**Background**

Farms and spraying contractors treat wet, steep or small plots that a tractor cannot enter. They need a battery-powered agricultural spraying quadcopter that a two-person crew can bring in a van, fill at the field's edge and fly many times a day.

**Goals**

- Carry 19 litres of spray, with a rated payload of 20 kg.
- Hover for 8 minutes at full load, and empty the tank within one flight at 2 litres a minute or more.
- Give at least 1.5 times the full take-off weight in thrust.
- Stay in the air if one battery fails.
- Pack down for the road by one person without tools, with leads and hoses left connected.
- Batteries change without tools. The tank fills from a 40 mm spout and drains in the field.

**Constraints**

- Across the turning rotors: 2.9 m at most. Packed for the road: within a circle 1.5 m across, and 1.1 m high.
- Mass with batteries, without liquid: 30 kg at most.
- At least 450 mm of clear height under the body, for stubble and young crops.
- It stands on a 25 degree slope, full or empty, and survives a fully loaded touchdown at 1 m/s on all feet.
- A spray line caught in the crop may pull with 100 N.
- Pesticide, liquid fertiliser, dust, rain, and a daily wash with a low-pressure hose.
- Batteries must suit the crews' 51.8 V chargers.
- 200 machines a year, at a middle price.
- The maker is a general metal and plastics shop. It cannot make carbon laminate and has no balancing machine for rotors.

---

**What has to be lifted**

I budget 23.8 kg for the machine with batteries, so 43.8 kg with the rated payload. Without carbon laminate the tubes and plates will be aluminium, and that budget can easily grow by 3 kg. I therefore size the lift for 47 kg: 47 x 9.81 / 4 = 115 N from each rotor in hover.

For a given thrust, hover power falls as the propeller grows. At 880 mm I expect 4.6 N m at 3,000 rpm, and 6.6 kW from the batteries for all four. Two 14-cell packs of 11 Ah hold 2 x 11 x 51.8 = 1,140 Wh. Using 80 percent of that gives 912 / 6,600 = 0.138 h, or 8.3 minutes. An 800 mm propeller would need a tenth more power and fall to 7.5 minutes. A 1,000 mm one would hover at about 5.2 N m, which is all that the chosen motor gives continuously. So 880 mm it is.

The rotors stand 850 mm from the centre. Neighbours are 1,202 mm apart, which leaves 322 mm between the discs, and the machine measures 2,580 mm from tip to tip. Each motor peaks at 8 N m, for 200 N at 3,950 rpm.

**A flat tank inside the frame**

A compact tank, 250 mm square, would be about 300 mm deep. Against an 89 mm tank that costs over 200 mm, either of ground clearance or of height, and breaks one limit or the other. I spread the liquid out instead: 478 mm square and 89 mm high, with a floor that falls to a sump. The plan of 0.220 m² times 83 mm inside gives 18.2 litres; floor and sump add 1.7, ribs and tunnels take 0.5. That is 19.4 litres to the brim. The two tunnels tie top to floor, break the slosh, and let hose and leads pass.

Such a tank wants a frame round it. Two square rings of 20 x 1 mm tube, joined by four posts, cage it, with foam pads above it and rubber ones at its corners. The cage stands on its diagonal, so each arm leaves from a corner. Arms hinged on a small centre plate, say 100 mm from the middle, would load their hinges with 200 N x 750 mm = 150 N m. At the corners it is 200 x 526 = 105 N m.

The tank is rotomoulded in HDPE, which suits the chemicals and needs only a modest mould at 200 a year. Its neck and three outlet bosses are turned from HDPE and spin-welded on.

**Arms that fold without being unplugged**

Fixed arms would measure 1.8 m across the motors. Arms that come off would break leads and a hose each time. I let each arm swing level through 105 degrees about an upright pivot, with the blades folded back along it. A ball lock pin, 54 mm from the pivot, locks it open and needs only a thumb on its button.

The arm is 50 x 1 mm tube in 6061. Its section modulus is 1,849 mm³, so where the root sleeve ends, 262 mm from the rotor, full thrust gives 52 N m / 1,849 = 28 MPa. Stiffness matters more: over 526 mm the bare tube would bend about 3 mm. A sleeve of 52 x 0.8 mm backs up the root, where two 26 mm holes let the leads out. At the inner hole 82 N m meets about 2,000 mm³, or 41 MPa. The notch may treble that, still under 6061's 276, but fatigue there is to be worked out.

In the hinge a milled tongue lies between floor and cap. It bears over 29 mm, so full thrust presses 200 x 538 / 29 = 3.7 kN on the cap's front edge. A disc spring of 3.1 kN pushes the tongue up against the cap, which adds 3.1 x 12 / 29 = 1.3 kN there, and gives the friction that holds a folded arm. At full thrust the tongue can still rock through its 0.2 mm play, which is 3.5 mm at the rotor. Hover's 115 x 0.509 = 59 N m already passes the spring's 3.1 x 17 = 53, and only the arm's weight, roughly 9 N m, keeps the tongue from rocking then. Any gust or turn can rock it, so the hinge needs a stronger spring or less play. The cap and its bolts, two of them 40 mm behind that edge, must also be calculated for the 5 kN.

**Standing on a slope, landing hard**

With the centre of mass at 750 mm at most, upright legs under the corners would tip at atan(232 / 750) = 17 degrees. Legs splayed 30 degrees put the edge of the footprint 448 mm out, and the limit rises to 31 degrees.

With the rotors still carrying the weight, a 1 m/s touchdown at 47 kg brings 23.5 J, or 5.9 J a leg. A 28 x 1.2 mm tube, bending over 590 mm, stores that at 197 N m. That is 303 MPa, too much for 6061 but fine for 7075. The machine sees about 6 g. One cross screw holds each leg, so a bent one is changed in the field.

**Motors and propellers**

Bought stators and magnet rings go into turned bases and bells. A hollow shaft runs in two 6902 bearings, and a circlip under the lower one takes the thrust. The blades are injection-moulded in glass-filled PPS round bronze bushes: 1,600 a year pay for the moulds. I estimate their pull at 3.9 kN at full speed. The 8 mm shoulder screw takes it in double shear at 3,900 / (2 x 50) = 39 MPa. The blade's eye is weaker: 3,900 / 118 = 33 MPa in the PPS, before notch, heat and fatigue. These are not worked out yet, and sample blades must be spun above full speed. The bells need balancing to G 6.3, which must be bought in. The blades are paired by weight, and each propeller is balanced by hand on a mandrel.

Each speed controller sits in a die-cast box under its arm, in the rotor's wash, and the box is its heat sink. The boxes have drain slots instead of seals. Motor saddles and clamps are cut from extruded profile. Deck, tray, carrier and battery hoods are laser-cut sheet, folded where they need stiffness, so they need no tools of their own.

**Current and liquid**

Hover draws 128 A, shared by two packs in parallel. Each has its own anti-spark plug and 175 A fuse. The peak of 336 A gives 168 A a pack, and one pack alone can carry the hover. The packs slide out to the rear in printed guides, 3.4 mm above the filler cap's vent. Heavy leads run to a covered distribution board, and from there through each hinge and tube. A turn of slack in the tube pays out when the arm folds. A controller's 84 A limit cannot stop a short in the lead ahead of it, which may start a fire, so each arm has its own 100 A fuse, soldered under the board. Packs and leads have about 0.0155 ohm, so fully charged packs can drive 58.8 / 0.0155 = 3.8 kA into a dead short. The fuse must be bought to break 5 kA.

A 5 L/min diaphragm pump hangs on a carrier under the tank, which comes off with two knobs and two screws. It feeds four drop nozzles, one under each motor, at 0.57 L/min each. Spare turns of hose allow for the fold.

**Putting it together**

The bottom ring comes first, then the tank, then the top ring with its posts, then the deck. Legs and hinge bases follow, and one M8 tie bolt per corner draws leg, post and hinge together. Carrier, finished arms, avionics and dome come next, then the packs. The propellers go on last.

**Check against the brief**

- 19 litres and 20 kg: 20 kg met, within the 47 kg. The tank holds 19.4 litres as drawn, but moulded 1 percent small it loses 0.6; the first must be measured and the mould corrected.
- 8 minutes: not shown. 8.3 is only 4 percent over, on an estimated power; to be flown, with larger packs if it falls short.
- Spray rate: met, 2.28 L/min. The tank lasts 8.3 to 8.5 minutes; the machine lightens meanwhile, so one flight empties it.
- Thrust: met by calculation, 800 / 461 = 1.7. I expect full thrust only down to about 48.5 V.
- One battery lost: missed so far. Hover and landing hold by calculation, 128 A against a 175 A fuse, but full power would overload that fuse. If it blows, the machine falls: before release, the flight controller must be made to sense a lost pack and hold the total below 175 A, and be tried at it with the machine tied down. A current sensor for each pack, its lead to the flight controller and the speed at which the limit must act are still to be worked out. The limit leaves less thrust against gusts.
- Folding without tools, all connected: met for arms and leads; how the hoses lie when folded is to be tested.
- Battery change without tools: met, by a plug and a strap.
- 40 mm spout: met, the basket narrows to 44.6 mm. A cock drains the sump.
- 2.9 m: met, 2.58 m.
- Folded size: met, a circle of about 1.3 m over the feet, and 967 mm to the aerial's tip.
- 30 kg: met on the 23.8 kg estimate, and still met if the metalwork adds 3 kg. To be weighed.
- Clear height: met, 511 mm under the pump.
- 25 degrees: met for tipping, 31. The feet's grip, tan 25 = 0.47, is to be tested on wet ground.
- Touchdown: met by calculation in the leg, to be tested on the whole machine.
- Snagged hose: the nozzle's inlet pipe holds 100 N by calculation, 100 x 0.057 = 5.7 N m on a neck that bears 15; the nozzle's stem and the push-in fittings are to be tested.
- Chemicals, dust, rain and washing: to be tested. The motors are open, and the controller boxes let water in and out. Sealed bearings and coated windings must still be specified.
- 51.8 V chargers: met.
- 200 a year without laminate: met. The bells' balancing is outside work.
- Middle price: not costed; parts, moulds and outside work must be priced before release.

Other weak spots stay open. An arm fuse that blows in flight brings the machine down: its curve must be checked against 84 A when hot, and the buyer asked whether that risk is allowed. The pack plugs are the only hard isolators. I expect the cage's first twisting mode near 15 Hz, so the flight controller gets a notch filter there, and its control loops stay below 5 Hz, a third of that. The mode is to be measured with the tank full and empty before the first flight, and the filter set to it. The model still lacks the lost-pack sensing with its current limit, and the hinge's stronger spring or smaller play.

design.py (build123d, millimetres) builds the pieces and their assembly, and ends with product, the parts list, where each made piece names the folder of its shop programs. Its other words: bodies: what moves as one, the first standing still; joins: how the copies of a body hold; joints: a tree, each at 0 in the pose drawn; holds_by: the pair that keeps a setting, or hand, or load; stops: copies that meet at the end of a range; cables: drawn only; order: each copy with the way it comes from, and how far; show: about six seconds of the product at work; comes_out: pulls right out; carries: the load of its use; yearly: how many are made in a year; spec: the ratings, loads, sizes and flows of such a product; drives: what moves each axis; tools: tool points with their payload; balances: it walks, flies, swims or balances. Part 1 of 4:

FILE: design.py
"""Four-rotor crop sprayer: a 19 litre tank in a square cage, folding arms, four drop nozzles."""

from functools import cache
from math import asin, atan2, cos, degrees, hypot, pi, radians, sin, sqrt, tan

from build123d import *


# ---- Layout
ROTOR_R, ARM_Z = 850, 760
ARMS = (0, 90, 180, 270)
ROTOR_POSE = (43, 36, 36, 42)
NOZZLE_TURN = (0, 90, 0, 90)  # all four fans lie across the line of flight
CLEAR = {3: 3.4, 4: 4.5, 6: 6.6, 8: 8.5}
PITCH = {3: 0.5, 4: 0.7, 6: 1.0, 8: 1.25}
FINE = 1.0  # pitch of the M10 hose threads
LEAD_IN = 0.5
GLUE_GAP, RAW_GAP, RUN_PLAY = 0.1, 0.4, 0.05  # on a size: bonded, against the raw wall of a tube, and sliding
CLINCH_HOLE = 4.2  # for a self-clinching M3 nut
SHEET, SHEET_BEND = 1.52, 2

# ---- Cage
CAGE = 464
POST_R = CAGE / sqrt(2)
LOW_Z, TOP_Z = 590, 702
RAIL, RAIL_WALL, RAIL_R = 20, 1, 1.5
SPIGOT, SPIGOT_LENGTH, SPIGOT_SCREW = RAIL - 2 * RAIL_WALL - RAW_GAP, 26, 14
TOP_LEG, TOP_NOSE, TOP_UNDER, TOP_OVER, TOP_COLLAR = 50, 18, 12, 14, 15
LOW_LEG, LOW_NOSE, LOW_UNDER, LOW_OVER, LOW_COLLAR = 22, 17, 13, 10, 6
CORNER_FILLET, COLLAR_D = 6.5, 31
CORNER_POCKET, CORNER_POCKET_AT = 11, 24  # lightens the top corner
POST_D, POST_BORE, LOW_SOCKET, TOP_SOCKET = 25, 19, 10, 24  # the post is bonded a diameter deep under the hinge
POST_Z = LOW_Z + LOW_OVER + LOW_COLLAR - LOW_SOCKET
POST_LENGTH = TOP_Z - TOP_UNDER - TOP_COLLAR + TOP_SOCKET - POST_Z
TOP_RAIL_LENGTH, LOW_RAIL_LENGTH = CAGE - 2 * TOP_LEG, CAGE - 2 * LOW_LEG
KNOB_Y, WING_Y, RIVET_NUT_D, RIVET_NUT_RIM = 63, 165, 9, 1
HINGE_BOLT, HINGE_BOLT_THREAD = 38, 16  # from the post, along each rail

LEG_D, LEG_WALL, LEG_TILT, LEG_SWIRL = 28, 1.2, 30, 33
LEG_Z = LOW_Z - LOW_UNDER
LEG_REACH = LEG_Z / cos(radians(LEG_TILT))
LEG_COLLAR, LEG_SPIGOT, LEG_SCREW, LEG_STUD = 16, 56, 28, 48
LEG_SPIGOT_D, LEG_SPIGOT_BORE, LEG_SPIGOT_HOLLOW = LEG_D - 2 * LEG_WALL - RAW_GAP, 19.5, 54
TIE_THREAD, DOWEL_D, DOWEL_LENGTH, DOWEL_R, DOWEL_HOLE, DOWEL_FIT = 23, 4, 12, 12.8, 6.5, 0.02
FOOT_D, FOOT_LENGTH, FOOT_SOLE = 34, 80, 5
LEG_LENGTH = LEG_REACH - LEG_COLLAR - FOOT_SOLE

# ---- Tank, built square to the rails
TANK, TANK_HEIGHT, TANK_CORNER, TANK_WALL = 478, 89, 310, 3
TANK_UPRIGHT_R, TANK_EDGE_R = 14, 8
TANK_Z = LOW_Z + RAIL / 2
FLOOR_TOP, FLOOR_FOOT, FLOOR_DROP = 430, 150, 17  # the floor falls toward the sump
SUMP_TOP, SUMP_FOOT, SUMP_DROP = 126, 110, 37
RIB_LENGTH, RIB_WIDTH, RIB_DEPTH = 380, 36, 8
TUNNEL_Y, TUNNEL_WAIST, TUNNEL_MOUTH = 150, 38, 46  # tie top to floor, break the slosh, pass hose and leads
TUNNELS = [(s * TUNNEL_Y / sqrt(2), s * TUNNEL_Y / sqrt(2)) for s in (1, -1)]
FILLER_AT, FILLER_HOLE, OUTLET_HOLE = (165, 62), 60, 24
NECK_D, NECK_PITCH, NECK_BORE, NECK_HEIGHT, NECK_FLANGE, NECK_FLANGE_T = 64, 2, 53, 18, 76, 4  # the packs slide out over its cap
NECK_THREAD, BASKET_SEAT, BASKET_RIM, BASKET_DEPTH = 10, 56.5, 2, 60
CAP_D, CAP_DEPTH, CAP_TOP, CAP_VENT, CAP_RELIEF, GASKET_T, GASKET_SQUEEZE = 73, 13, 4, 6, 4, 2, 0.4
OUTLET_THREAD, OUTLET_PITCH, OUTLET_D, OUTLET_FLANGE, OUTLET_FLANGE_T, OUTLET_HEIGHT = 16, 1.5, 26, 38, 4, 12
BOSSES = [(0, 26), (22.5, -13), (-22.5, -13)]  # under the sump, for outlet, level sensor and drain cock
COCK_DROP, COCK_LENGTH, COCK_PLUG, COCK_BORE = 16, 34, 13, 7
TANK_PAD, TANK_PAD_R = (200, 10, 4.5), 2  # squeezed by a third between tank and top rail
CORNER_PAD, CORNER_PAD_R = (40, 18, 7), 3  # squeezed by a fifth between tank and post

# ---- Implement carrier, under the tank
CARRIER_LENGTH, CARRIER_WIDTH, CARRIER_HOLE = CAGE + RAIL, 164, 132
CARRIER_LIP, CARRIER_LIP_LENGTH, WING_X = 13, 350, 185
CARRIER_Z = LOW_Z - RAIL / 2 - RIVET_NUT_RIM - SHEET
LINE_Z = 536  # height of the suction line
LINE_DROP = CARRIER_Z - LINE_Z
ELBOW_MOUTH, METER_AT, PUMP_X, TEE_X, SUCTION_Y = 34, (76, 66), 148, 214, 130
METER_HALF, PUMP_HALF, TEE_HALF, PUSH_DEPTH = 26, 32, 26, 16
METER_HOLES = [(0, s * 11) for s in (1, -1)]
PUMP_HOLES = [(s * 20, y) for s in (1, -1) for y in (-18, 42)]
TEE_HOLES = [(0, s * 8) for s in (1, -1)]
UNIT_THREAD = 10  # depth of the M4 holes in meter, pump, tee and fuse holder
PUMP_CAN_Y, LEVEL_BODY = 51, 12
MAIN_HOSE, HOSE = 12, 8

# ---- Deck
DECK_Z = TOP_Z + RAIL / 2
DECK_TOP = DECK_Z + SHEET
DECK_WIDTH, DECK_LIP, DECK_LIP_LENGTH = 197, 16, 418
RAIL_SCREW_AT = (POST_R - (TOP_LEG + SPIGOT_SCREW) / sqrt(2), (TOP_LEG + SPIGOT_SCREW) / sqrt(2))
DECK_END = [(250, -DECK_WIDTH / 2), (268, -132), (288, -132), (288, -57), (299, -43), (272, -16), (272, 16), (299, 43), (244, DECK_WIDTH / 2)]
DECK_WINDOWS = [(114, 44), (205, 86)]  # middle and length
DECK_WINDOW_WIDTH = 116
LEAD_WAY, LEAD_WAY_X = (50, 40), 80  # the side arms' leads run under the deck, out of the packs' way
LEAD_DOWN, LEAD_UP, HANGER_X, UNDER_Z = 60, 281, 259, DECK_Z - 13
PACK, PACK_X, PACK_LEAD_X = (194, 146, 84), 169, 67
PACK_PAD, PACK_PAD_R, HOOD_PADS = (30, 130, 4), 6, [(-19, 0), (40, 0)]  # between pack and hood
GUIDE_LEDGE, GUIDE_FLOOR, GUIDE_WALL, GUIDE_HEIGHT, GUIDE_PLAY = 20, 4, 2.5, 20, 0.6
GUIDE_MOUTH, GUIDE_FLARE, GUIDE_BOSS, GUIDE_PILOT, GUIDE_BOSS_HEIGHT = 24, 8, 7, 2.5, 12
GUIDE_SCREWS = [(GUIDE_BOSS / 2, s * 32) for s in (1, -1)]  # from below and outside the wall, clear of the cells
PACK_Z = DECK_TOP + GUIDE_FLOOR
HOOD_Z = PACK_Z + PACK[2] + PACK_PAD[2]
HOOD_T, HOOD_BEND, HOOD_GAP, HOOD_DROP = 0.61, 1, 2.5, 82
GUIDE_X = PACK[0] / 2 + HOOD_GAP + HOOD_T + GUIDE_PLAY
SIDE_PAD, SIDE_PAD_R = (22, 68, 3.5), 3  # squeezed to the hood's gap
HANDLE_X, HANDLE_HALF, HANDLE_WIDTH, HANDLE_T, HANDLE_RISE, HANDLE_SLOT = 14, 55, 20, 1.2, 8, 3
HOOD_WINDOWS, HOOD_WINDOW_HEIGHT, HOOD_WINDOW_DROP = [(-61, 58), (33, 78)], 66, 43
HOOD_SLOT, HOOD_SLOT_R = (20, 32), 8
STRAP_X, STRAP_WIDTH, STRAP_T, STRAP_SLOT = 150, 25, 1.2, 4
STRAP_Y = PACK[1] / 2 + HOOD_GAP + HOOD_T
SOCKET_AT, SOCKET_EAR, SOCKET_POST, MAIN_POLE, POLE = (279, -99), 24, 45, 8, 5.5
SOCKET_Z = DECK_TOP + SOCKET_POST
SOCKET_UNDER, SOCKET_OVER, SOCKET_FLANGE, PACK_PLUG_HEIGHT = 8, 17, 3, 22
NOSE_PLATE = [(208, 36), (240, 36), (272, 60), (283, 60), (299, 43), (280, 24)]
MANIFOLD, MANIFOLD_R, MANIFOLD_PORT, MANIFOLD_SCREW, MANIFOLD_THREAD = (64, 40, 22), 232, 10, 14, 12
PORT_THREAD, PORT_DEPTH, GALLERY, FITTING_LENGTH, FITTING_STUD = 10, 8, 6, 20, 6
PLUS_Y, MINUS_Y = SOCKET_AT[1] + MAIN_POLE, SOCKET_AT[1] - MAIN_POLE
FUSES, FUSE, FUSE_HOLES = [(s * 190, PLUS_Y) for s in (1, -1)], (64, 20, 20), [(-24, 0), (24, 0)]  # one behind each pack's socket
LEAD_CLIP_Y, LEAD_CLIP_HEIGHT = 76, 62  # for the front and the rear arm
LEAD_CLIPS = [(0, LEAD_CLIP_Y), (0, -LEAD_CLIP_Y)]
TWIN_CLIPS, TWIN_CLIP_HEIGHT = [(s * 100, PLUS_Y) for s in (1, -1)], 9
MAIN_D, POWER_D, PHASE_D, TWIN_D, SIGNAL_D = 8.5, 5, 4.5, 4, 2.5  # leads; the first two are 6 and 10 AWG

# ---- Distribution board
BOARD, BOARD_R, BOARD_HOLE, BOARD_SPACER = (96, 108, 2.4), 4, 3.2, 12
BOARD_HOLES = [(x, y) for x in (-42, 42) for y in (-48, 48)]
BOARD_Z = DECK_TOP + BOARD_SPACER
BOARD_TOP = BOARD_Z + BOARD[2]
ARM_SOCKET_R = (24, 30, 24, 46)  # each lies across its arm's line
ARM_SOCKETS = [(r * cos(radians(a)), r * sin(radians(a)), a + 90) for r, a in zip(ARM_SOCKET_R, ARMS)]  # x, y and turn
AUX_SOCKETS = [(16, 46, 0), (-16, 46, 0)]  # pump, power module
MAIN_SOCKETS = [(20, -30, 0), (-20, -30, 180)]  # right and left pack; the plus poles lie inward
MAIN_HOLE, SOCKET_HOLE, AUX_HOLE, AUX_POLE = 7.2, 4.2, 1.8, 2.5
ARM_FUSE, ARM_FUSES = (41, 12, 8), [(38, 0), (9, 0), (-38, 0), (-9, 0)]  # under the board, clear of the sockets' poles
MAIN_PLUG, XT90, PHASE_PLUG, XT30, SIGNAL_PLUG = (34, 16, 18), (21, 10.5, 15), (21, 9, 15), (10.2, 5.2, 8), (8, 5, 7)
PLUG_WALL, PLUG_GRIP = 0.9, 0.02
BOARD_COVER, COVER_R, COVER_WALL, COVER_OVER, COVER_BOSS, COVER_JOINT = (104, 116), 6, 1.6, 7.6, 8, 0.4

# ---- Tray and dome
DECK_POSTS = [(x, y) for x in (-58, 58) for y in (-70, 70)]
DECK_POST_D, DECK_POST_LENGTH, DECK_POST_THREAD = 8, 102, 11
TRAY, TRAY_R = (204, 174), 8
TRAY_Z = DECK_TOP + DECK_POST_LENGTH
TRAY_TOP = TRAY_Z + SHEET
DOME_FOOT, DOME_CROWN, DOME_HEIGHT, DOME_CORNER, DOME_EDGE = (194, 164), (176, 146), 84, 20, 13
DOME_WALL, DOME_GROOVE, DOME_GROOVE_DEPTH = 1.5, 74, 6
DOME_SCREWS = [(x, y) for x in (-96, 96) for y in (-81, 81)]
AERIAL_AT, AERIAL_HOLE, AERIAL_HEIGHT = (44, -100), 6.5, 150
TRAY_BUSHES, BUSH_D, BUSH_BORE, BUSH_LENGTH = [(57, 8), (-57, 8)], 26, 24, 7  # an XT90 plug passes
DAMPERS, DAMPER_HEIGHT = [(x, y) for x in (-34, 34) for y in (-27, 27)], 10
PILOT_PLATE, PILOT = (80, 66), (72, 44, 18)
PILOT_Z = TRAY_TOP + DAMPER_HEIGHT + SHEET
STAND_AT, STAND_D, STAND_STEM, STAND_HEIGHT, STAND_RIM, GNSS = (0, 46), 18, 8, 48, 2, (46, 13)
RECEIVER_AT, RECEIVER, MODULE_AT, MODULE = (66, -42), (24, 36, 12), (-64, -42), (28, 38, 14)
PILOT_SOCKETS = {"arm 1": (29, 14), "arm 2": (29, 4), "arm 3": (-29, 14), "pump": (-29, 7), "meter": (-29, 0), "level": (-29, -7), "arm 4": (-29, -14),
                 "compass": (0, 8), "module": (-12, -12), "receiver": (12, -12)}
MODULE_IN, MODULE_OUT = (0, 10), (0, -6)

# ---- Hinge; x runs out from the two pins, z from the arm's axis
TIE_X = 4
HINGE_R, FOLD = POST_R - TIE_X, 105
PIN_Y, EAR, TONGUE, TONGUE_FRONT, HINGE_PLAY = 27, 12, 30, 20, 0.2
HINGE_BACK, HINGE_FRONT, HINGE_HALF, HINGE_BACK_R, FLOOR_T, CHANNEL = -32, 17, 41, 7, 15, 38
ROOF, FLOOR = TONGUE / 2, -TONGUE / 2 - HINGE_PLAY
HINGE_UNDER, PIN_SEAT = FLOOR - FLOOR_T, FLOOR - 4  # the pivot's bush stands in the floor
DISC_SPRING, DISC_FITTED, DISC_SEAT = (23, 12.2, 1.5), 1.65, 23.5  # 2 free; 3100 N as fitted
HINGE_FOOT = TOP_Z + TOP_OVER - ARM_Z
HINGE_BOLTS = [(TIE_X - HINGE_BOLT / sqrt(2), s * HINGE_BOLT / sqrt(2)) for s in (1, -1)]
TIE_SEAT, TIE_BORE, PEDESTAL_FILLET = -35, 14, 5.5
HINGE_CAP_T = 9.53
HINGE_TOP = ROOF + HINGE_CAP_T
BUSH_OUTSIDE, BUSH_INSIDE, FLOOR_NOTCH = 12, 8.1, 32
CAP_DOWEL, CAP_WINDOW, CAP_WINDOW_X = (-24, -35.5), (34, 26), -6  # with the arm folded, a key reaches the tie bolt through the window
LOCK_D, LOCK_GRIP, LOCK_TIP, LOCK_HEAD, LOCK_HEAD_HEIGHT, LOCK_LIFT = 10, 55, 8, 20, 14, 66  # a ball lock pin
LOCK_BORE, TONGUE_BORE, STOP_RELIEF = LOCK_D + 0.03, LOCK_D + 0.1, 0.15  # the stop lets the arm swing a little past the pin's line
BALL_D, BALL_OUT, BALL_DROP, BALL_TRAVEL = 3.5, 1, 1.6, 1.1
GRIP_X, GRIP_T, GRIP_HOLE, GRIP_SQUEEZE = -27, 6, 12, 0.6  # holds the arm's leads between the towers
EYE_T, EYE_BEND, EYE_ANGLE, EYE_WIDTH, EYE_FOOT, EYE_LENGTH, EYE_TIP, EYE_RIM = 3.04, 3.5, 65, 72, 18, 55, 9, 10
EYE_X, LANYARD_AT, LANYARD_HOLE = -34, (10, 25), 3.5
KNUCKLE_FLANGE, KNUCKLE_SPIGOT, KNUCKLE_BORE, KNUCKLE_LAND, KNUCKLE_SCREW = 4, 44, 44, 39.5, 22

# ---- Arm
TUBE_D, TUBE_WALL, TUBE_LENGTH = 50, 1, 534
TUBE_R = HINGE_R + TONGUE_FRONT + KNUCKLE_FLANGE
TUBE_PLUG_D = TUBE_D - 2 * TUBE_WALL - RAW_GAP
SLEEVE_D, SLEEVE_WALL, SLEEVE_LENGTH = 52, 0.8, 240
POD_R, POD_LENGTH, POD_FOOT, POD_KNEE, POD_DEPTH, POD_WALL, POD_EDGE = 486, 165, 129, 20, 63, 1.8, 3
POD_WIDTH, POD_FOOT_WIDTH, POD_FLANGE, POD_FLANGE_T, POD_GAP, POD_BOSS = 57, 52, 74, 2.5, 0.2, 11
POD_PILOT = 2.6  # for a tapping screw ST 2.9 in die-cast aluminium
POD_SCREWS = [(x, y) for x in (-66, 66) for y in (-32, 32)]
ESC, ESC_HUMP, ESC_LEAD = (118, 42, 11), (64, 42, 24), 45
ESC_SCREWS = [(x, y) for x in (-54, 54) for y in (-15, 15)]
POD_DRAIN, POD_DRAIN_DRAFT = (12, 3), 10  # a cored slot in the floor at each end of the controller lets out rain and wash water
POD_DRAINS = [(s * (ESC[0] + POD_DRAIN[1]) / 2, 0) for s in (-1, 1)]
ESC_POWER, ESC_SIGNAL, ESC_PHASES = 2 - ESC_LEAD, -9 - ESC_LEAD, (-POLE, 0, POLE)  # its sockets
TUBE_PORTS = [POD_R - TUBE_R + s * ESC_LEAD for s in (-1, 1)]
MOUNT_LENGTH, MOUNT_WIDTH, MOUNT_HEIGHT, MOUNT_GAP, MOUNT_LUG = 64, 69, 31, 0.5, 9
SADDLE_LUG, SADDLE_WAIST, SADDLE_TOP, SADDLE_RIM, CLAMP_PAD, CLAMP_BEVEL = 13, 46, 60, 4, 32, 25
MOUNT_SCREWS = [(x, y) for x in (-20, 20) for y in (-30, 30)]
MOTOR_PCD, MOTOR_SCREW_SEAT, MOTOR_SCREW_BORE = 45, 26.5, 8
MOTOR_SCREWS = [(MOTOR_PCD / 2 * cos(radians(a)), MOTOR_PCD / 2 * sin(radians(a))) for a in (45, 135, 225, 315)]
PLUG_RIM, PLUG_DEPTH, PLUG_BORE, PLUG_HOLE = 3, 8, 43, BUSH_BORE

# ---- Motor; z from the saddle's top
BASE_FOOT, BASE_D, BASE_CONE, BASE_HEIGHT = 72, 118, 15, 17
BASE_VENTS, BASE_VENT_IN, BASE_VENT_OUT, BASE_SPOKE, VENT_R = 6, 27, 55, 5, 4.5
TOWER_D, TOWER_STEP, TOWER_TOP, TOWER_BORE, BASE_THREAD = 34, 39, 60.5, 24.5, 10
SHAFT_D, BEARING_D, BEARING_T = 15, 28, 7  # 6902
BEARING_SEAT = BEARING_D + 0.02  # H7, for retaining compound
BEARING_Z = (4, TOWER_TOP - BEARING_T)
STATOR_D, STATOR_Z, STATOR_STACK, STATOR_SLOTS, COIL_END = 106, 32, 16, 36, 4
RING_D, RING_HEIGHT, MAGNETS, AIR_GAP = 117, 17, 42, 0.5
RING_Z = STATOR_Z + (STATOR_STACK - RING_HEIGHT) / 2
BELL_D, BELL_SKIRT, BELL_CEILING, BELL_TOP, BELL_EDGE = 120, 18, 61.5, 64, 3
BELL_BOSS, BELL_BOSS_TOP, BELL_BORE, BELL_PRESS, RING_PLAY = 40, 71.5, 114, 0.03, 0.04
TRIM_D, TRIM_Z, TRIM_WIDTH = 117, 51, 8  # a groove for balancing putty
BELL_VENTS, BELL_VENT_IN, BELL_VENT_OUT, BELL_SPOKE = 6, 31, 49, 14
SHAFT_END, SHAFT_SEAT, SHAFT_FLANGE_T, SHAFT_HEAD, SHAFT_HEAD_T, SHAFT_BORE = 0.5, 16, 2, 19, 2, 11
SHIM_T, CIRCLIP_T, CIRCLIP_GROOVE = 1, 1, (14.3, 1.1)  # DIN 988 and DIN 471

# ---- Propeller; z from the shaft's flange
PROP_D, BLADE_PIVOT, ROOT_R, ROOT_T, ROOT_LENGTH = 880, 30, 16, 8, 35
ROOT_WEB, ROOT_BOSS, ROOT_BUSH, ROOT_HOLE, ROOT_KEY = 4.4, 22, 13, 8.03, (12, 2)
YOKE_T, HUB_PLATE_T, HUB_ARM, HUB_BLOCK, HUB_BLOCK_R, HUB_FILLET = 5, 3.04, 15, (27, 42), 3, 2.5
WASHER_T, SLIP_T = 1.6, 0.8  # steel and thrust washers
BLADE_SPRING, BLADE_SPRING_FITTED = (16, 8.2, 0.4), 0.7  # disc spring DIN 2093 C 16, 0.9 free; its rim bears on the thrust washer
BLADE_BOLT = (8, 20, 11)  # ISO 7379: shoulder, its length, thread; the nut's washer seats on the shoulder, just over the plate
HUB_HEIGHT = YOKE_T + 2 * SLIP_T + ROOT_T + BLADE_SPRING_FITTED
BLADE_Z = YOKE_T + SLIP_T + ROOT_T / 2
HUB_SCREWS = [(x, y) for x in (-8, 8) for y in (-13, 13)]
BLADE_LAND = 0.8
BLADE_ROWS = [  # radius, leading edge, trailing edge, pitch angle, thickness
    (40, 12, -12, 0, 3.4), (52, 14.5, -14.8, 0, 3.9), (68, 18, -24, 3, 4.2), (88, 24, -41, 14, 4.4), (112, 28, -52, 20, 4.4),
    (140, 27.5, -51, 19.5, 4.4), (170, 26, -47.5, 17.8, 4.4), (210, 23.5, -42.5, 15.7, 4.4), (250, 21, -37.5, 14, 4.4), (290, 18.5, -32.5, 12.6, 4.2),
    (330, 16, -27.5, 11.4, 3.9), (365, 13.7, -23, 10.5, 3.5), (395, 11.4, -18.8, 9.8, 3), (418, 9, -15, 9.3, 2.6), (432, 6.8, -12, 9, 2.2), (PROP_D / 2, 5, -10, 8.8, 2)]
STOP_AT = (HUB_BLOCK[0] / 2 - HUB_BLOCK_R - BLADE_PIVOT, HUB_BLOCK[1] / 2 - HUB_BLOCK_R)
BLADE_FOLD = degrees(atan2(STOP_AT[1], STOP_AT[0]) - asin((ROOT_R + HUB_BLOCK_R) / hypot(*STOP_AT)))

# ---- Nozzle; z from the clamp's pad
STEM_D, STEM_LENGTH, STEM_FLANGE, STEM_FLANGE_T, STEM_SCREW_R, STEM_BORE = 12, 52, 32, 4, 12.5, 4
STEM_PILOT, STEM_PILOT_LENGTH, STEM_BOSS, STEM_BOSS_LENGTH, STEM_THREAD, STEM_SEAL = 6, 9, 20, 15, 12, 1.2
INLET_DROP, INLET_FLAT, INLET_D, INLET_LENGTH, INLET_THREAD, INLET_BORE = 37, 8, 13, 37, 7, 4
INLET_SPANNER, INLET_SPANNER_LENGTH = 11, 8
SIEVE_D, SIEVE_LENGTH, SIEVE_RIM = 10, 20, 1.5  # the tip's strainer
NOZZLE_LENGTH, NOZZLE_CAP, VALVE_DROP, ELBOW_REACH = 74, (31, 26), 50, 15

UP, DOWN = (Align.CENTER, Align.CENTER, Align.MIN), (Align.CENTER, Align.CENTER, Align.MAX)


# ---------------------------------------------------------------- sketches and features that recur
def outline(points, plane=Plane.XY, radius=0):
    """A polygon on a plane, with rounded corners if a radius is given."""
    with BuildSketch(plane) as sketch:
        with BuildLine():
            Polyline(*points, close=True)
        make_face()
        if radius:
            fillet(sketch.vertices(), radius)
    return sketch.sketch


def half_section(points):
    """A turned piece's half section, as (radius, z)."""
    return outline(points, Plane.XZ)


def both_sides(points):
    """An outline from its half at +x."""
    return [*points, *[(-x, y) for x, y in reversed(points)]]


def holes(places, d, start, end):
    """Round holes along z."""
    with Locations(*[(x, y, (start + end) / 2) for x, y in places]):
        Cylinder(d / 2, abs(end - start), mode=Mode.SUBTRACT)


def tapped(places, d, start, end, pitch=None):
    """Blind threads along z, with the core drilled two pitches further."""
    pitch = pitch or PITCH[d]
    holes(places, d, start, end)
    holes(places, round(d - pitch, 1), start, end + (2 if end > start else -2) * pitch)


def bent_strip(start, legs, thickness, radius, plane):
    """The edge view of bent sheet: its underside runs from start along x through (length, bend) legs; bends turn up if positive."""
    with BuildSketch(plane) as sketch:
        under, over, heading = Vector(*start), Vector(*start) + Vector(0, thickness), 0
        with BuildLine():
            Line(under, over)
            for length, angle in legs:
                way = Vector(length, 0).rotate(Axis.Z, heading)
                if length:
                    Line(under, under + way)
                    Line(over, over + way)
                under, over = under + way, over + way
                if angle:
                    centre = under + Vector(0, thickness + radius if angle > 0 else -radius).rotate(Axis.Z, heading)
                    swung = [[centre + (p - centre).rotate(Axis.Z, angle * f) for f in (0, 0.5, 1)] for p in (under, over)]
                    for arc in swung:
                        ThreePointArc(*arc)
                    under, over, heading = swung[0][2], swung[1][2], heading + angle
            Line(under, over)
        make_face()
    return sketch.sketch


def vent_ring(count, inner, outer, spoke):
    """Windows between spokes; one lies on +x."""
    with BuildSketch() as sketch:
        Circle(outer)
        Circle(inner, mode=Mode.SUBTRACT)
        with PolarLocations(outer / 2, count, 180 / count):
            Rectangle(outer + 2, spoke, mode=Mode.SUBTRACT)
        fillet(sketch.vertices(), VENT_R)
    return sketch.sketch


def ring(outside, bore, height):
    with BuildPart() as piece:
        Cylinder(outside / 2, height, align=UP)
        Cylinder(bore / 2, height, align=UP, mode=Mode.SUBTRACT)
    return piece.part


def block(size, radius):
    with BuildPart() as piece:
        with BuildSketch():
            RectangleRounded(size[0], size[1], radius)
        extrude(amount=size[2])
    return piece.part


# ---------------------------------------------------------------- cage
def rail(length, side):
    """Square tube along x, with a screw hole at each end in its top (1) or bottom (-1) wall."""
    with BuildPart() as tube:
        with BuildSketch(Plane.YZ):
            RectangleRounded(RAIL, RAIL, RAIL_R)
            RectangleRounded(RAIL - 2 * RAIL_WALL, RAIL - 2 * RAIL_WALL, RAIL_R - RAIL_WALL, mode=Mode.SUBTRACT)
        extrude(amount=length / 2, both=True)
        holes([(s * (length / 2 - SPIGOT_SCREW), 0) for s in (1, -1)], CLEAR[4], 0, side * RAIL)
    return tube.part


def make_top_rail():
    return rail(TOP_RAIL_LENGTH, 1)


def make_bottom_rail():
    with BuildPart() as tube:
        add(rail(LOW_RAIL_LENGTH, -1))
        holes([(s * x, 0) for x in (KNOB_Y, WING_Y) for s in (1, -1)], RIVET_NUT_D, 0, -RAIL)  # those without a rivet nut drain it
    return tube.part


def corner_plan(leg, nose):
    """A round nose with legs along +x and +y."""
    with BuildSketch() as plan:
        Circle(nose)
        Rectangle(leg, SPIGOT, align=(Align.MIN, Align.CENTER))
        Rectangle(SPIGOT, leg, align=(Align.CENTER, Align.MIN))
        fillet([v for v in plan.vertices() if abs(hypot(v.X, v.Y) - nose) < 0.01 and max(v.X, v.Y) > 0], CORNER_FILLET)
    return plan.sketch


def corner(leg, nose, under, over, collar, socket, bore, side):
    """Joins two rails by its spigots; the post stands in its collar, above (1) or below (-1)."""
    face = over if side > 0 else -under
    with BuildPart() as piece:
        extrude(corner_plan(leg, nose).moved(Pos(0, 0, -under)), under + over)
        end, half = leg + SPIGOT_LENGTH, SPIGOT / 2
        tongue = [(leg, -half), (end - 1, -half), (end, 1 - half), (end, half - 1), (end - 1, half), (leg, half)]
        for points in (tongue, [(y, x) for x, y in tongue]):
            extrude(outline(points), half, both=True)
        with Locations((0, 0, face + side * collar / 2)):
            Cylinder(COLLAR_D / 2, collar)
        mouth = face + side * collar
        holes([(0, 0)], POST_D + RAW_GAP, mouth, mouth - side * socket)
        holes([(0, 0)], bore, -2 * RAIL, 2 * RAIL)
        holes([(leg + SPIGOT_SCREW, 0), (0, leg + SPIGOT_SCREW)], 4, -half, half)
    return piece.part


def make_top_corner():
    with BuildPart() as piece:
        add(corner(TOP_LEG, TOP_NOSE, TOP_UNDER, TOP_OVER, TOP_COLLAR, TOP_SOCKET, CLEAR[8], -1))
        tapped([(HINGE_BOLT, 0), (0, HINGE_BOLT)], 6, TOP_OVER, TOP_OVER - HINGE_BOLT_THREAD)
        holes([(CORNER_POCKET_AT, 0), (0, CORNER_POCKET_AT)], CORNER_POCKET, -TOP_UNDER, TOP_OVER)
    return piece.part


LEG_DOWEL = (DOWEL_R * cos(radians(LEG_SWIRL - 135)), DOWEL_R * sin(radians(LEG_SWIRL - 135)))


def make_bottom_corner():
    with BuildPart() as piece:
        add(corner(LOW_LEG, LOW_NOSE, LOW_UNDER, LOW_OVER, LOW_COLLAR, LOW_SOCKET, POST_BORE, 1))
        holes([LEG_DOWEL], DOWEL_D - DOWEL_FIT, -LOW_UNDER, -LOW_UNDER + DOWEL_HOLE)
    return piece.part


def make_corner_post():
    return ring(POST_D, POST_BORE, POST_LENGTH)


# ---------------------------------------------------------------- legs; z runs up the leg, and LEVEL is the level plane through the origin
LEVEL = Plane.XY.rotated((0, LEG_TILT, 0))
LEG_SPIGOT_END, LEG_STUD_D = -LEG_COLLAR - LEG_SPIGOT, POST_BORE - RUN_PLAY


def make_leg_spigot():
    """One shank stands in the leg, the other through the corner in the post; they carry a landing's 250 N m, and the tie bolt only keeps them home."""
    r = LEG_SPIGOT_D / 2
    with BuildPart() as piece:
        revolve(half_section([(0, LEG_SPIGOT_END), (r - LEAD_IN, LEG_SPIGOT_END), (r, LEG_SPIGOT_END + LEAD_IN), (r, -LEG_COLLAR), (LEG_D / 2, -LEG_COLLAR),
                              (LEG_D / 2, LEG_D / 3), (0, LEG_D / 3)]), Axis.Z)
        split(bisect_by=LEVEL, keep=Keep.BOTTOM)
        holes([(0, 0)], LEG_SPIGOT_BORE, LEG_SPIGOT_END, LEG_SPIGOT_END + LEG_SPIGOT_HOLLOW)
        with Locations(LEVEL):
            Cylinder(LEG_STUD_D / 2, LEG_STUD, align=UP)
        chamfer(piece.faces().sort_by(Axis.Z)[-1].edges(), LEAD_IN)
        with Locations(LEVEL):
            tapped([(0, 0)], 8, LEG_STUD, LEG_STUD - TIE_THREAD)
            holes([(DOWEL_R, 0)], DOWEL_D + DOWEL_FIT, 0, -DOWEL_HOLE)
        with Locations(Plane.XZ):
            holes([(0, -LEG_COLLAR - LEG_SCREW)], CLEAR[4], -LEG_D, LEG_D)
    return piece.part


def make_leg():
    """Its origin is the middle of the mitred lower end; it comes off by one cross screw, which lies on the neutral axis."""
    with BuildPart() as tube:
        with Locations((0, 0, -LEG_D)):
            add(ring(LEG_D, LEG_D - 2 * LEG_WALL, LEG_LENGTH + LEG_D))
        split(bisect_by=LEVEL, keep=Keep.TOP)
        with Locations(Plane.XZ):
            holes([(0, LEG_LENGTH - LEG_SCREW)], CLEAR[4], -LEG_D, LEG_D)
    return tube.part


def foot_room(past=0):
    with BuildPart() as room:
        with Locations((0, 0, FOOT_LENGTH + past)):
            Cylinder((LEG_D + GLUE_GAP) / 2, FOOT_LENGTH + past + LEG_D, align=DOWN)
        split(bisect_by=LEVEL.moved(Pos(0, 0, FOOT_SOLE)), keep=Keep.TOP)
    return room.part


def make_foot():
    """A rubber sleeve whose sole lies flat on the ground."""
    with BuildPart() as piece:
        with Locations((0, 0, FOOT_LENGTH)):
            Cylinder(FOOT_D / 2, FOOT_LENGTH + LEG_D, align=DOWN)
        split(bisect_by=LEVEL, keep=Keep.TOP)
        fillet(piece.faces().filter_by(GeomType.PLANE).sort_by(Axis.Z)[0].edges(), 3)
        add(foot_room(), mode=Mode.SUBTRACT)
    return piece.part


# ---------------------------------------------------------------- tank
@cache
def tank_body(inset):
    """The tank's outside, or with the wall as inset its room."""
    with BuildPart() as body:
        with BuildSketch(Plane.XY.offset(inset)) as plan:
            Rectangle(TANK - 2 * inset, TANK - 2 * inset)
            Rectangle(2 * (TANK_CORNER - inset), 2 * (TANK_CORNER - inset), rotation=45, mode=Mode.INTERSECT)
            fillet(plan.vertices(), TANK_UPRIGHT_R - inset)
        extrude(amount=TANK_HEIGHT - 2 * inset)
        fillet([e for f in body.faces().filter_by(Axis.Z) for e in f.edges()], TANK_EDGE_R - inset)
        for size, z in ((FLOOR_TOP, 0), (FLOOR_FOOT, -FLOOR_DROP)):
            with BuildSketch(Plane.XY.offset(z + inset)):
                RectangleRounded(size, size, 40)
        loft()
        with Locations((0, 0, inset - SUMP_DROP)):
            flare = (SUMP_TOP - SUMP_FOOT) / 2 / (SUMP_DROP - FLOOR_DROP)
            side = inset * (hypot(1, flare) - flare)
            Cone(SUMP_FOOT / 2 - side, SUMP_TOP / 2 - side, SUMP_DROP - FLOOR_DROP, align=UP)
        fillet(body.faces().sort_by(Axis.Z)[0].edges(), TANK_EDGE_R - inset)
        for turn in (0, 90):
            for shrink, z in ((0, 0), (2 * RIB_DEPTH, -RIB_DEPTH)):
                with BuildSketch(Plane.XY.offset(TANK_HEIGHT + z - inset)):
                    SlotOverall(RIB_LENGTH - shrink + inset, RIB_WIDTH - shrink + inset, rotation=turn)
            loft(mode=Mode.SUBTRACT)
        for end in (-FLOOR_DROP, TANK_HEIGHT):
            waist = TANK_HEIGHT / 2
            with Locations(*[Location((x, y, waist), (0 if end > waist else 180, 0, 0)) for x, y in TUNNELS]):
                Cone(TUNNEL_WAIST / 2 + inset, TUNNEL_MOUTH / 2 + inset, abs(end - waist), align=UP, mode=Mode.SUBTRACT)
        mouths = [e for e in body.edges() if e.is_closed and abs(e.center().Z - waist) > 1 and hypot(e.center().X, e.center().Y) > SUMP_TOP]
        fillet(mouths, TANK_EDGE_R - inset)
    return body.part


def make_tank():
    with BuildPart() as tank:
        add(tank_body(0))
        add(tank_body(TANK_WALL), mode=Mode.SUBTRACT)
        holes([FILLER_AT], FILLER_HOLE, TANK_HEIGHT, TANK_HEIGHT - 2 * TANK_WALL)
        holes(BOSSES, OUTLET_HOLE, -SUMP_DROP, 2 * TANK_WALL - SUMP_DROP)
    return tank.part


NECK_PILOT, NECK_ROOT = FILLER_HOLE / 2 - 0.3, NECK_D / 2 - 1.5
NECK_OUTSIDE = [(NECK_ROOT, NECK_HEIGHT), (NECK_D / 2, NECK_HEIGHT - 1.5), (NECK_D / 2, NECK_HEIGHT - NECK_THREAD),
                (NECK_ROOT, NECK_HEIGHT - NECK_THREAD), (NECK_ROOT, NECK_FLANGE_T), (NECK_FLANGE / 2, NECK_FLANGE_T),
                (NECK_FLANGE / 2, 0), (NECK_PILOT, 0), (NECK_PILOT, -TANK_WALL)]
NECK_INSIDE = [(BASKET_SEAT / 2, NECK_HEIGHT), (BASKET_SEAT / 2, NECK_HEIGHT - BASKET_RIM), (NECK_BORE / 2, NECK_HEIGHT - BASKET_RIM), (NECK_BORE / 2, -TANK_WALL)]


def make_filler_neck():
    """M64 x 2; spin-welded to the tank."""
    with BuildPart() as neck:
        revolve(half_section([*NECK_OUTSIDE, *NECK_INSIDE[::-1]]), Axis.Z)
    return neck.part


def make_filler_cap():
    """Its origin is the middle of the ceiling, where the vent valve sits."""
    with BuildPart() as cap:
        revolve(half_section([(CAP_VENT / 2, 0), (NECK_D / 2 + 0.3, 0), (NECK_D / 2 + 0.3, -CAP_RELIEF), (NECK_D / 2, -CAP_RELIEF),
                              (NECK_D / 2, -CAP_DEPTH), (CAP_D / 2, -CAP_DEPTH), (CAP_D / 2, CAP_TOP - 1), (CAP_D / 2 - 1, CAP_TOP),
                              (CAP_VENT / 2, CAP_TOP)]), Axis.Z)
    return cap.part


def make_cap_gasket():
    return ring(NECK_D - 0.5, NECK_BORE - 3, GASKET_T)


OUTLET_OUTSIDE = [(OUTLET_D / 2 - LEAD_IN, -OUTLET_HEIGHT), (OUTLET_D / 2, LEAD_IN - OUTLET_HEIGHT), (OUTLET_D / 2, -OUTLET_FLANGE_T),
                  (OUTLET_FLANGE / 2, -OUTLET_FLANGE_T), (OUTLET_FLANGE / 2, 0), (OUTLET_HOLE / 2 - 0.3, 0), (OUTLET_HOLE / 2 - 0.3, TANK_WALL)]


def make_outlet_boss():
    """M16 x 1.5, for outlet, level sensor and drain cock; spin-welded under the sump."""
    with BuildPart() as boss:
        revolve(half_section([(OUTLET_THREAD / 2, -OUTLET_HEIGHT), *OUTLET_OUTSIDE, (OUTLET_THREAD / 2, TANK_WALL)]), Axis.Z)
    return boss.part


def make_tank_pad():
    return block(TANK_PAD, TANK_PAD_R)


def make_corner_pad():
    return block(CORNER_PAD, CORNER_PAD_R)


# ---------------------------------------------------------------- carrier, deck and tray
def channel_lips(length, width, drop, thickness, radius, turn=0):
    """Two lips along x, folded down from a plate of that width whose underside is at z = 0."""
    with BuildPart() as lips:
        for angle in (turn, turn + 180):
            edge = bent_strip((width / 2 - 1, 0), [(1, -90), (drop - radius, 0)], thickness, radius, Plane.YZ.rotated((0, 0, angle)))
            extrude(edge, length / 2, both=True)
    return lips.part


CARRIER_BOLTS = [(x, s * y) for x, y in ((-CAGE / 2, KNOB_Y), (CAGE / 2, WING_Y)) for s in (-1, 1)]
CARRIER_SCREWS = [*[(METER_AT[0] + y, METER_AT[1] + x) for x, y in METER_HOLES],
                  *[(at + x, y) for at, pattern in ((PUMP_X, PUMP_HOLES), (TEE_X, TEE_HOLES)) for x, y in pattern]]


def carrier_plan():
    end, side, tip = CARRIER_LENGTH / 2, CARRIER_WIDTH / 2, WING_Y + 12
    half = [(-end, side), (WING_X, side), (end - RAIL, tip), (end, tip)]
    with BuildSketch() as plan:
        add(outline([*[(x, -y) for x, y in half], *half[::-1]], radius=8))
        Circle(CARRIER_HOLE / 2, mode=Mode.SUBTRACT)
        with Locations(*CARRIER_BOLTS):
            Circle(CLEAR[6] / 2, mode=Mode.SUBTRACT)
        with Locations(*CARRIER_SCREWS):
            Circle(CLEAR[4] / 2, mode=Mode.SUBTRACT)
    return plan.sketch


def make_carrier():
    """Carries pump, meter and tee; with the tank drained, hoses and plugs pulled, it comes off by two knobs and two screws.
    Its wings brace the bottom ring as the deck does the top one, which puts the cage's twisting mode at 15 Hz."""
    with BuildPart() as plate:
        extrude(carrier_plan(), SHEET)
        add(channel_lips(CARRIER_LIP_LENGTH, CARRIER_WIDTH, CARRIER_LIP, SHEET, SHEET_BEND))
    return plate.part


SOCKET_POSTS = [(s * SOCKET_AT[0], SOCKET_AT[1] + e * SOCKET_EAR) for s in (1, -1) for e in (1, -1)]
GUIDES = {hand: [(s * PACK_X + hand * GUIDE_X, 0) for s in (1, -1)] for hand in (1, -1)}  # right and left of each pack
GUIDE_HOLES = [(at + hand * x, y) for hand, places in GUIDES.items() for at, _ in places for x, y in GUIDE_SCREWS]
DECK_NUTS = BOARD_HOLES + SOCKET_POSTS + LEAD_CLIPS + TWIN_CLIPS
FUSE_SCREWS = [(at + x, side + y) for at, side in FUSES for x, y in FUSE_HOLES]


def deck_plan():
    with BuildSketch() as plan:
        add(outline(both_sides(DECK_END), radius=4))
        for s in (1, -1):
            for x, length in DECK_WINDOWS:
                with Locations((s * x, 0)):
                    RectangleRounded(length, DECK_WINDOW_WIDTH, 12, mode=Mode.SUBTRACT)
        with GridLocations(2 * STRAP_X, 2 * STRAP_Y + STRAP_SLOT, 2, 2):
            SlotOverall(STRAP_WIDTH + 6, STRAP_SLOT, mode=Mode.SUBTRACT)
        with GridLocations(2 * LEAD_WAY_X, 1, 2, 1):
            RectangleRounded(*LEAD_WAY, 8, mode=Mode.SUBTRACT)
        with GridLocations(2 * RAIL_SCREW_AT[0], 2 * RAIL_SCREW_AT[1], 2, 2):
            Circle(CLEAR[4] / 2, mode=Mode.SUBTRACT)
        with Locations(*DECK_POSTS, *FUSE_SCREWS):
            Circle(CLEAR[4] / 2, mode=Mode.SUBTRACT)
        with Locations(*GUIDE_HOLES):
            Circle(CLEAR[3] / 2, mode=Mode.SUBTRACT)
        with Locations(*DECK_NUTS):
            Circle(CLINCH_HOLE / 2, mode=Mode.SUBTRACT)
    return plan.sketch


def make_deck():
    with BuildPart() as plate:
        extrude(deck_plan(), SHEET)
        add(channel_lips(DECK_LIP_LENGTH, DECK_WIDTH, DECK_LIP, SHEET, SHEET_BEND))
    return plate.part


NOSE_SCREWS = [(MANIFOLD_R, s * MANIFOLD_SCREW) for s in (1, -1)]


def nose_plan():
    with BuildSketch() as plan:
        add(outline([*NOSE_PLATE, *[(x, -y) for x, y in reversed(NOSE_PLATE)]], radius=4))
        with Locations(*NOSE_SCREWS, *[(RAIL_SCREW_AT[0], s * RAIL_SCREW_AT[1]) for s in (1, -1)]):
            Circle(CLEAR[4] / 2, mode=Mode.SUBTRACT)
    return plan.sketch


def make_nose_plate():
    with BuildPart() as plate:
        extrude(nose_plan(), SHEET)
    return plate.part


MANIFOLD_PORTS = [  # mouth, the way out, length of its gallery: right, left and front nozzle, then the feed
    ((MANIFOLD[0] / 2, MANIFOLD_PORT), (1, 0), MANIFOLD[0] / 2 + 2), ((-MANIFOLD[0] / 2, MANIFOLD_PORT), (-1, 0), MANIFOLD[0] / 2 + 2),
    ((-MANIFOLD[0] / 2, -MANIFOLD_PORT), (-1, 0), MANIFOLD[0] / 2 + 4), ((0, MANIFOLD[1] / 2), (0, 1), MANIFOLD[1] / 2 + MANIFOLD_PORT + 4)]
PORT_PLANES = [Plane((*at, MANIFOLD[2] / 2), x_dir=(0, 0, 1), z_dir=(*way, 0)) for at, way, _ in MANIFOLD_PORTS]


def make_manifold():
    with BuildPart() as piece:
        add(block(MANIFOLD, 2))
        for plane, (_, _, gallery) in zip(PORT_PLANES, MANIFOLD_PORTS):
            with Locations(plane):
                tapped([(0, 0)], PORT_THREAD, 0, -PORT_DEPTH, FINE)
                holes([(0, 0)], GALLERY, 0, -gallery)
        tapped([(MANIFOLD_SCREW, 0), (-MANIFOLD_SCREW, 0)], 4, 0, MANIFOLD_THREAD)
    return piece.part


def make_right_guide():
    """A pack slides in from the rear, between flared walls and up a ramp, until it meets the front wall; x = 0 is the wall's inside."""
    front, rear, mouth = -STRAP_Y, STRAP_Y - GUIDE_WALL, STRAP_Y + GUIDE_MOUTH
    wall = [(-GUIDE_LEDGE, front - GUIDE_WALL), (GUIDE_WALL, front - GUIDE_WALL), (GUIDE_WALL, rear), (GUIDE_WALL + GUIDE_FLARE, mouth)]
    with BuildPart() as guide:
        extrude(outline([*wall, (-GUIDE_LEDGE, mouth)]), GUIDE_FLOOR, dir=(0, 0, 1))
        ramp = [(rear, GUIDE_FLOOR), (mouth, 1), (mouth, GUIDE_FLOOR)]
        extrude(outline(ramp, Plane.YZ), 2 * GUIDE_LEDGE, both=True, mode=Mode.SUBTRACT)
        extrude(outline([*wall, (GUIDE_FLARE, mouth), (0, rear), (0, front), (-GUIDE_LEDGE, front)]), GUIDE_HEIGHT, dir=(0, 0, 1))
        with Locations(*GUIDE_SCREWS):
            Cylinder(GUIDE_BOSS / 2, GUIDE_BOSS_HEIGHT, align=UP)
            Box(GUIDE_BOSS / 2, GUIDE_BOSS, GUIDE_BOSS_HEIGHT, align=(Align.MAX, Align.CENTER, Align.MIN))
        holes(GUIDE_SCREWS, GUIDE_PILOT, 0, GUIDE_BOSS_HEIGHT - 2)
    return guide.part


def make_left_guide():
    return mirror(make_right_guide(), Plane.YZ)


def make_pack_pad():
    return block(PACK_PAD, PACK_PAD_R)


def make_side_pad():
    return block(SIDE_PAD, SIDE_PAD_R)


HOOD_FLAT = tuple(size + 2 * (HOOD_GAP - HOOD_BEND) for size in PACK[:2])
HOOD_RELIEF = 1.5


def hood_plan():
    with BuildSketch() as plan:
        RectangleRounded(*HOOD_FLAT, 1)
        with Locations((PACK_LEAD_X, 0)):
            RectangleRounded(*HOOD_SLOT, HOOD_SLOT_R, mode=Mode.SUBTRACT)
        with Locations((HANDLE_X, HANDLE_HALF), (HANDLE_X, -HANDLE_HALF)):
            SlotOverall(HANDLE_WIDTH + 2 * HANDLE_SLOT, HANDLE_SLOT, mode=Mode.SUBTRACT)
    return plan.sketch


def make_pack_hood():
    """Shields a pack from spray and from its strap; the windows let it cool. Its two top pads, adhesive on both sides, bond it to the pack over 78 cm2."""
    with BuildPart() as hood:
        extrude(hood_plan(), HOOD_T)
        for turn, (length, width) in ((0, HOOD_FLAT), (90, HOOD_FLAT[::-1])):
            add(channel_lips(length - 2 * HOOD_RELIEF, width, HOOD_DROP, HOOD_T, HOOD_BEND, turn))
        with BuildSketch(Plane.XZ):
            for x, length in HOOD_WINDOWS:
                with Locations((x, -HOOD_WINDOW_DROP)):
                    RectangleRounded(length, HOOD_WINDOW_HEIGHT, 3)
        extrude(amount=PACK[1], both=True, mode=Mode.SUBTRACT)
    return hood.part


def turned(sockets, z):
    return [Location((x, y, z), turn) for x, y, turn in sockets]


def make_power_board():
    with BuildPart() as board:
        add(block(BOARD, BOARD_R))
        holes(BOARD_HOLES, BOARD_HOLE, 0, BOARD[2])
        for sockets, pole, d in ((MAIN_SOCKETS, MAIN_POLE, MAIN_HOLE), (ARM_SOCKETS, POLE, SOCKET_HOLE), (AUX_SOCKETS, AUX_POLE, AUX_HOLE)):
            with Locations(*turned(sockets, 0)):
                holes([(pole, 0), (-pole, 0)], d, 0, BOARD[2])
    return board.part


def make_board_cover():
    """Shuts the board in against spray and the wash hose; silicone seals the joints round the sockets, and the lamp shines through it.
    Its origin is the middle of the board's top"""
    foot, (length, width) = DECK_TOP + GASKET_T - GASKET_SQUEEZE - BOARD_TOP, BOARD_COVER
    with BuildPart() as cover:
        with Locations((0, 0, foot)):
            add(block((length, width, COVER_OVER - foot), COVER_R))
        chamfer(cover.faces().sort_by(Axis.Z)[-1].edges(), LEAD_IN)
        with Locations((0, 0, foot)):
            add(block((length - 2 * COVER_WALL, width - 2 * COVER_WALL, COVER_OVER - COVER_WALL - foot), COVER_R - COVER_WALL), mode=Mode.SUBTRACT)
        with Locations(*BOARD_HOLES):
            Cylinder(COVER_BOSS / 2, COVER_OVER, align=UP)
        holes(BOARD_HOLES, CLEAR[3], 0, COVER_OVER)
        for sockets, size in ((MAIN_SOCKETS, MAIN_PLUG), (ARM_SOCKETS, XT90), (AUX_SOCKETS, XT30)):
            with Locations(*turned(sockets, 0)):
                add(keyed(size, -COVER_JOINT, COVER_OVER), mode=Mode.SUBTRACT)
    return cover.part


def make_cover_gasket():
    with BuildPart() as gasket:
        for grow, mode in ((1, Mode.ADD), (-1 - COVER_WALL, Mode.SUBTRACT)):
            add(block((BOARD_COVER[0] + 2 * grow, BOARD_COVER[1] + 2 * grow, GASKET_T), COVER_R + grow), mode=mode)
    return gasket.part


def make_deck_post():
    with BuildPart() as post:
        Cylinder(DECK_POST_D / 2, DECK_POST_LENGTH, align=UP)
        chamfer(post.edges().filter_by(GeomType.CIRCLE), 0.3)
        tapped([(0, 0)], 4, 0, DECK_POST_THREAD)
        tapped([(0, 0)], 4, DECK_POST_LENGTH, DECK_POST_LENGTH - DECK_POST_THREAD)
    return post.part


TRAY_NUTS = DOME_SCREWS + DAMPERS


def tray_plan():
    with BuildSketch() as plan:
        RectangleRounded(*TRAY, TRAY_R)
        with Locations((AERIAL_AT[0], AERIAL_AT[1] + 10)):
            SlotCenterToCenter(20, 18, rotation=90)
        for places, d in (([AERIAL_AT], AERIAL_HOLE), (TRAY_BUSHES, BUSH_D), ([*DECK_POSTS, STAND_AT], CLEAR[4]), (TRAY_NUTS, CLINCH_HOLE)):
            with Locations(*places):
                Circle(d / 2, mode=Mode.SUBTRACT)
    return plan.sketch

def make_tray():
    with BuildPart() as plate:
        extrude(tray_plan(), SHEET)
    return plate.part


def make_pilot_plate():
    with BuildPart() as plate:
        add(block((*PILOT_PLATE, SHEET), 6))
        holes(DAMPERS, CLEAR[3], 0, SHEET)
    return plate.part


STAND_FLARE = (STAND_D - STAND_STEM) / 2 * sqrt(3)
STAND_OUTSIDE = [(STAND_D / 2, 0), (STAND_D / 2, STAND_RIM), (STAND_STEM / 2, STAND_RIM + STAND_FLARE),
                 (STAND_STEM / 2, STAND_HEIGHT - STAND_RIM - STAND_FLARE), (STAND_D / 2, STAND_HEIGHT - STAND_RIM), (STAND_D / 2, STAND_HEIGHT)]


def make_compass_stand():
    with BuildPart() as stand:
        revolve(half_section([(0, 0), *STAND_OUTSIDE, (0, STAND_HEIGHT)]), Axis.Z)
        tapped([(0, 0)], 4, 0, DECK_POST_THREAD)
    return stand.part


@cache
def dome_body(inset):
    """The dome's outside, or with the wall as inset the tool that it is drawn over."""
    with BuildPart() as body:
        for (length, width), z in ((DOME_FOOT, 0), (DOME_CROWN, DOME_HEIGHT - inset)):
            with BuildSketch(Plane.XY.offset(z)):
                RectangleRounded(length - 2 * inset, width - 2 * inset, DOME_CORNER - inset)
        loft(ruled=True)
        fillet(body.faces().sort_by(Axis.Z)[-1].edges(), DOME_EDGE - inset)
        top, half = DOME_HEIGHT - inset, DOME_GROOVE / 2 + inset / 4
        groove = both_sides([(half + 2 * DOME_GROOVE_DEPTH, top + DOME_GROOVE_DEPTH), (half - 2 * DOME_GROOVE_DEPTH, top - DOME_GROOVE_DEPTH)])
        extrude(outline(groove, Plane.XZ, 2), DOME_FOOT[1], both=True, mode=Mode.SUBTRACT)
    return body.part


def make_dome():
    with BuildPart() as dome:
        add(dome_body(0))
        add(block((*TRAY, DOME_WALL), TRAY_R))
        add(dome_body(DOME_WALL), mode=Mode.SUBTRACT)
        holes(DOME_SCREWS, CLEAR[3], 0, 2 * DOME_WALL)
    return dome.part


# ---------------------------------------------------------------- hinge
PIVOT, LOCK = (0, PIN_Y), (0, -PIN_Y)
TONGUE_HALF, DISC_Z = PIN_Y + EAR, -TONGUE / 2 - DISC_FITTED


def hinge_plan():
    with BuildSketch() as plan:
        with Locations((HINGE_BACK, 0)):
            Rectangle(HINGE_FRONT - HINGE_BACK, 2 * HINGE_HALF, align=(Align.MIN, Align.CENTER))
        fillet(plan.vertices().group_by(Axis.X)[-1], EAR)
        fillet(plan.vertices().group_by(Axis.X)[0], HINGE_BACK_R)
    return plan.sketch


def hinge_pedestal():
    with BuildSketch() as plan:
        with Locations((TIE_X, 0)):
            Circle(TIE_BORE / 2 + 4)
        for x, y in HINGE_BOLTS:
            SlotCenterPoint(((x + TIE_X) / 2, y / 2), (x, y), 12)
        fillet([v for v in plan.vertices() if abs(hypot(v.X - TIE_X, v.Y) - TIE_BORE / 2 - 4) < 0.01 and abs(v.Y) > 0.1], PEDESTAL_FILLET)
    return plan.sketch


def make_hinge_base():
    """The tower on the lock's side stops the arm straight, the slant on the other stops it folded; leads pass between them."""
    def on_stop(y):
        return (-EAR + (y - PIN_Y) * cos(radians(FOLD))) / sin(radians(FOLD)), y
    clear = -EAR - 0.6
    knee = PIN_Y + (EAR + clear * sin(radians(FOLD))) / cos(radians(FOLD))
    with BuildPart() as base:
        extrude(hinge_plan().moved(Pos(0, 0, HINGE_UNDER)), ROOF - HINGE_UNDER)
        fork = [(HINGE_FRONT, HINGE_HALF), on_stop(HINGE_HALF), (clear, knee), (clear, CHANNEL / 2), (HINGE_BACK, CHANNEL / 2),
                (HINGE_BACK, -CHANNEL / 2), (-EAR - STOP_RELIEF, -CHANNEL / 2), (-EAR - STOP_RELIEF, -HINGE_HALF), (HINGE_FRONT, -HINGE_HALF)]
        extrude(outline(fork, Plane.XY.offset(FLOOR)), ROOF - FLOOR, dir=(0, 0, 1), mode=Mode.SUBTRACT)
        holes([(HINGE_BACK, 0)], FLOOR_NOTCH, HINGE_UNDER, FLOOR)
        extrude(hinge_pedestal().moved(Pos(0, 0, HINGE_FOOT)), HINGE_UNDER - HINGE_FOOT)
        holes(HINGE_BOLTS, CLEAR[6], HINGE_FOOT, ROOF)
        holes([(TIE_X, 0)], CLEAR[8], HINGE_FOOT, 0)
        holes([(TIE_X, 0)], TIE_BORE, TIE_SEAT, 0)
        holes([PIVOT], 8, HINGE_UNDER, FLOOR)
        holes([PIVOT], DISC_SEAT, DISC_Z, FLOOR)
        holes([PIVOT], BUSH_OUTSIDE, PIN_SEAT, FLOOR)
        holes([CAP_DOWEL], DOWEL_D - DOWEL_FIT, ROOF, ROOF - DOWEL_HOLE)
        with Locations((*LOCK, FLOOR)):
            CounterSinkHole(LOCK_BORE / 2, LOCK_BORE / 2 + LEAD_IN, FLOOR_T, counter_sink_angle=90)
    return base.part


def make_hinge_cap():
    """The pivot's bush and a dowel place it, so that its lock hole stands over the floor's."""
    with BuildPart() as cap:
        extrude(hinge_plan(), HINGE_CAP_T)
        holes(HINGE_BOLTS, CLEAR[6], 0, HINGE_CAP_T)
        holes([PIVOT], BUSH_OUTSIDE, 0, HINGE_CAP_T)
        holes([CAP_DOWEL], DOWEL_D + DOWEL_FIT, 0, HINGE_CAP_T)
        with Locations((*LOCK, HINGE_CAP_T)):
            CounterSinkHole(LOCK_BORE / 2, LOCK_BORE / 2 + LEAD_IN, counter_sink_angle=90)
        with BuildSketch():
            with Locations((CAP_WINDOW_X, 0)):
                RectangleRounded(*CAP_WINDOW, 6)
        extrude(amount=HINGE_CAP_T, mode=Mode.SUBTRACT)
    return cap.part


EYE_HOLES = [(EYE_X - x, y) for x, y in HINGE_BOLTS]
EYE_REACH = EYE_BEND + EYE_T
EYE_SLOPE = Plane((EYE_REACH * sin(radians(EYE_ANGLE)), 0, EYE_REACH * (1 - cos(radians(EYE_ANGLE))))).rotated((0, -EYE_ANGLE, 0))


def eye_loop():
    """The loop, from the end of the bend along +x."""
    shoulder = 6
    with BuildSketch() as loop:
        add(outline([(0, -EYE_WIDTH / 2), (shoulder, -EYE_WIDTH / 2), (EYE_LENGTH + EYE_TIP, 0), (shoulder, EYE_WIDTH / 2), (0, EYE_WIDTH / 2)]))
        fillet(loop.vertices().sort_by(Axis.X)[-1], EYE_TIP)
        window = [(EYE_RIM, EYE_RIM * 1.6 - EYE_WIDTH / 2), (EYE_LENGTH - EYE_RIM, 0), (EYE_RIM, EYE_WIDTH / 2 - EYE_RIM * 1.6)]
        add(outline(window, radius=5), mode=Mode.SUBTRACT)
        with Locations(LANYARD_AT):
            Circle(LANYARD_HOLE / 2, mode=Mode.SUBTRACT)
    return loop.sketch


def eye_foot():
    with BuildSketch() as foot:
        Rectangle(EYE_FOOT, EYE_WIDTH, align=(Align.MAX, Align.CENTER))
        fillet(foot.vertices().group_by(Axis.X)[0], 4)
        with Locations(*EYE_HOLES):
            Circle(CLEAR[6] / 2, mode=Mode.SUBTRACT)
    return foot.sketch


def make_lifting_eye():
    """The empty machine is carried by two eyes, the full one by four; the bend starts at x = 0."""
    with BuildPart() as eye:
        extrude(eye_foot(), EYE_T)
        extrude(bent_strip((0, 0), [(0, EYE_ANGLE)], EYE_T, EYE_BEND, Plane.XZ), EYE_WIDTH / 2, both=True)
        extrude(EYE_SLOPE * eye_loop(), EYE_T, dir=EYE_SLOPE.z_dir)
    return eye.part
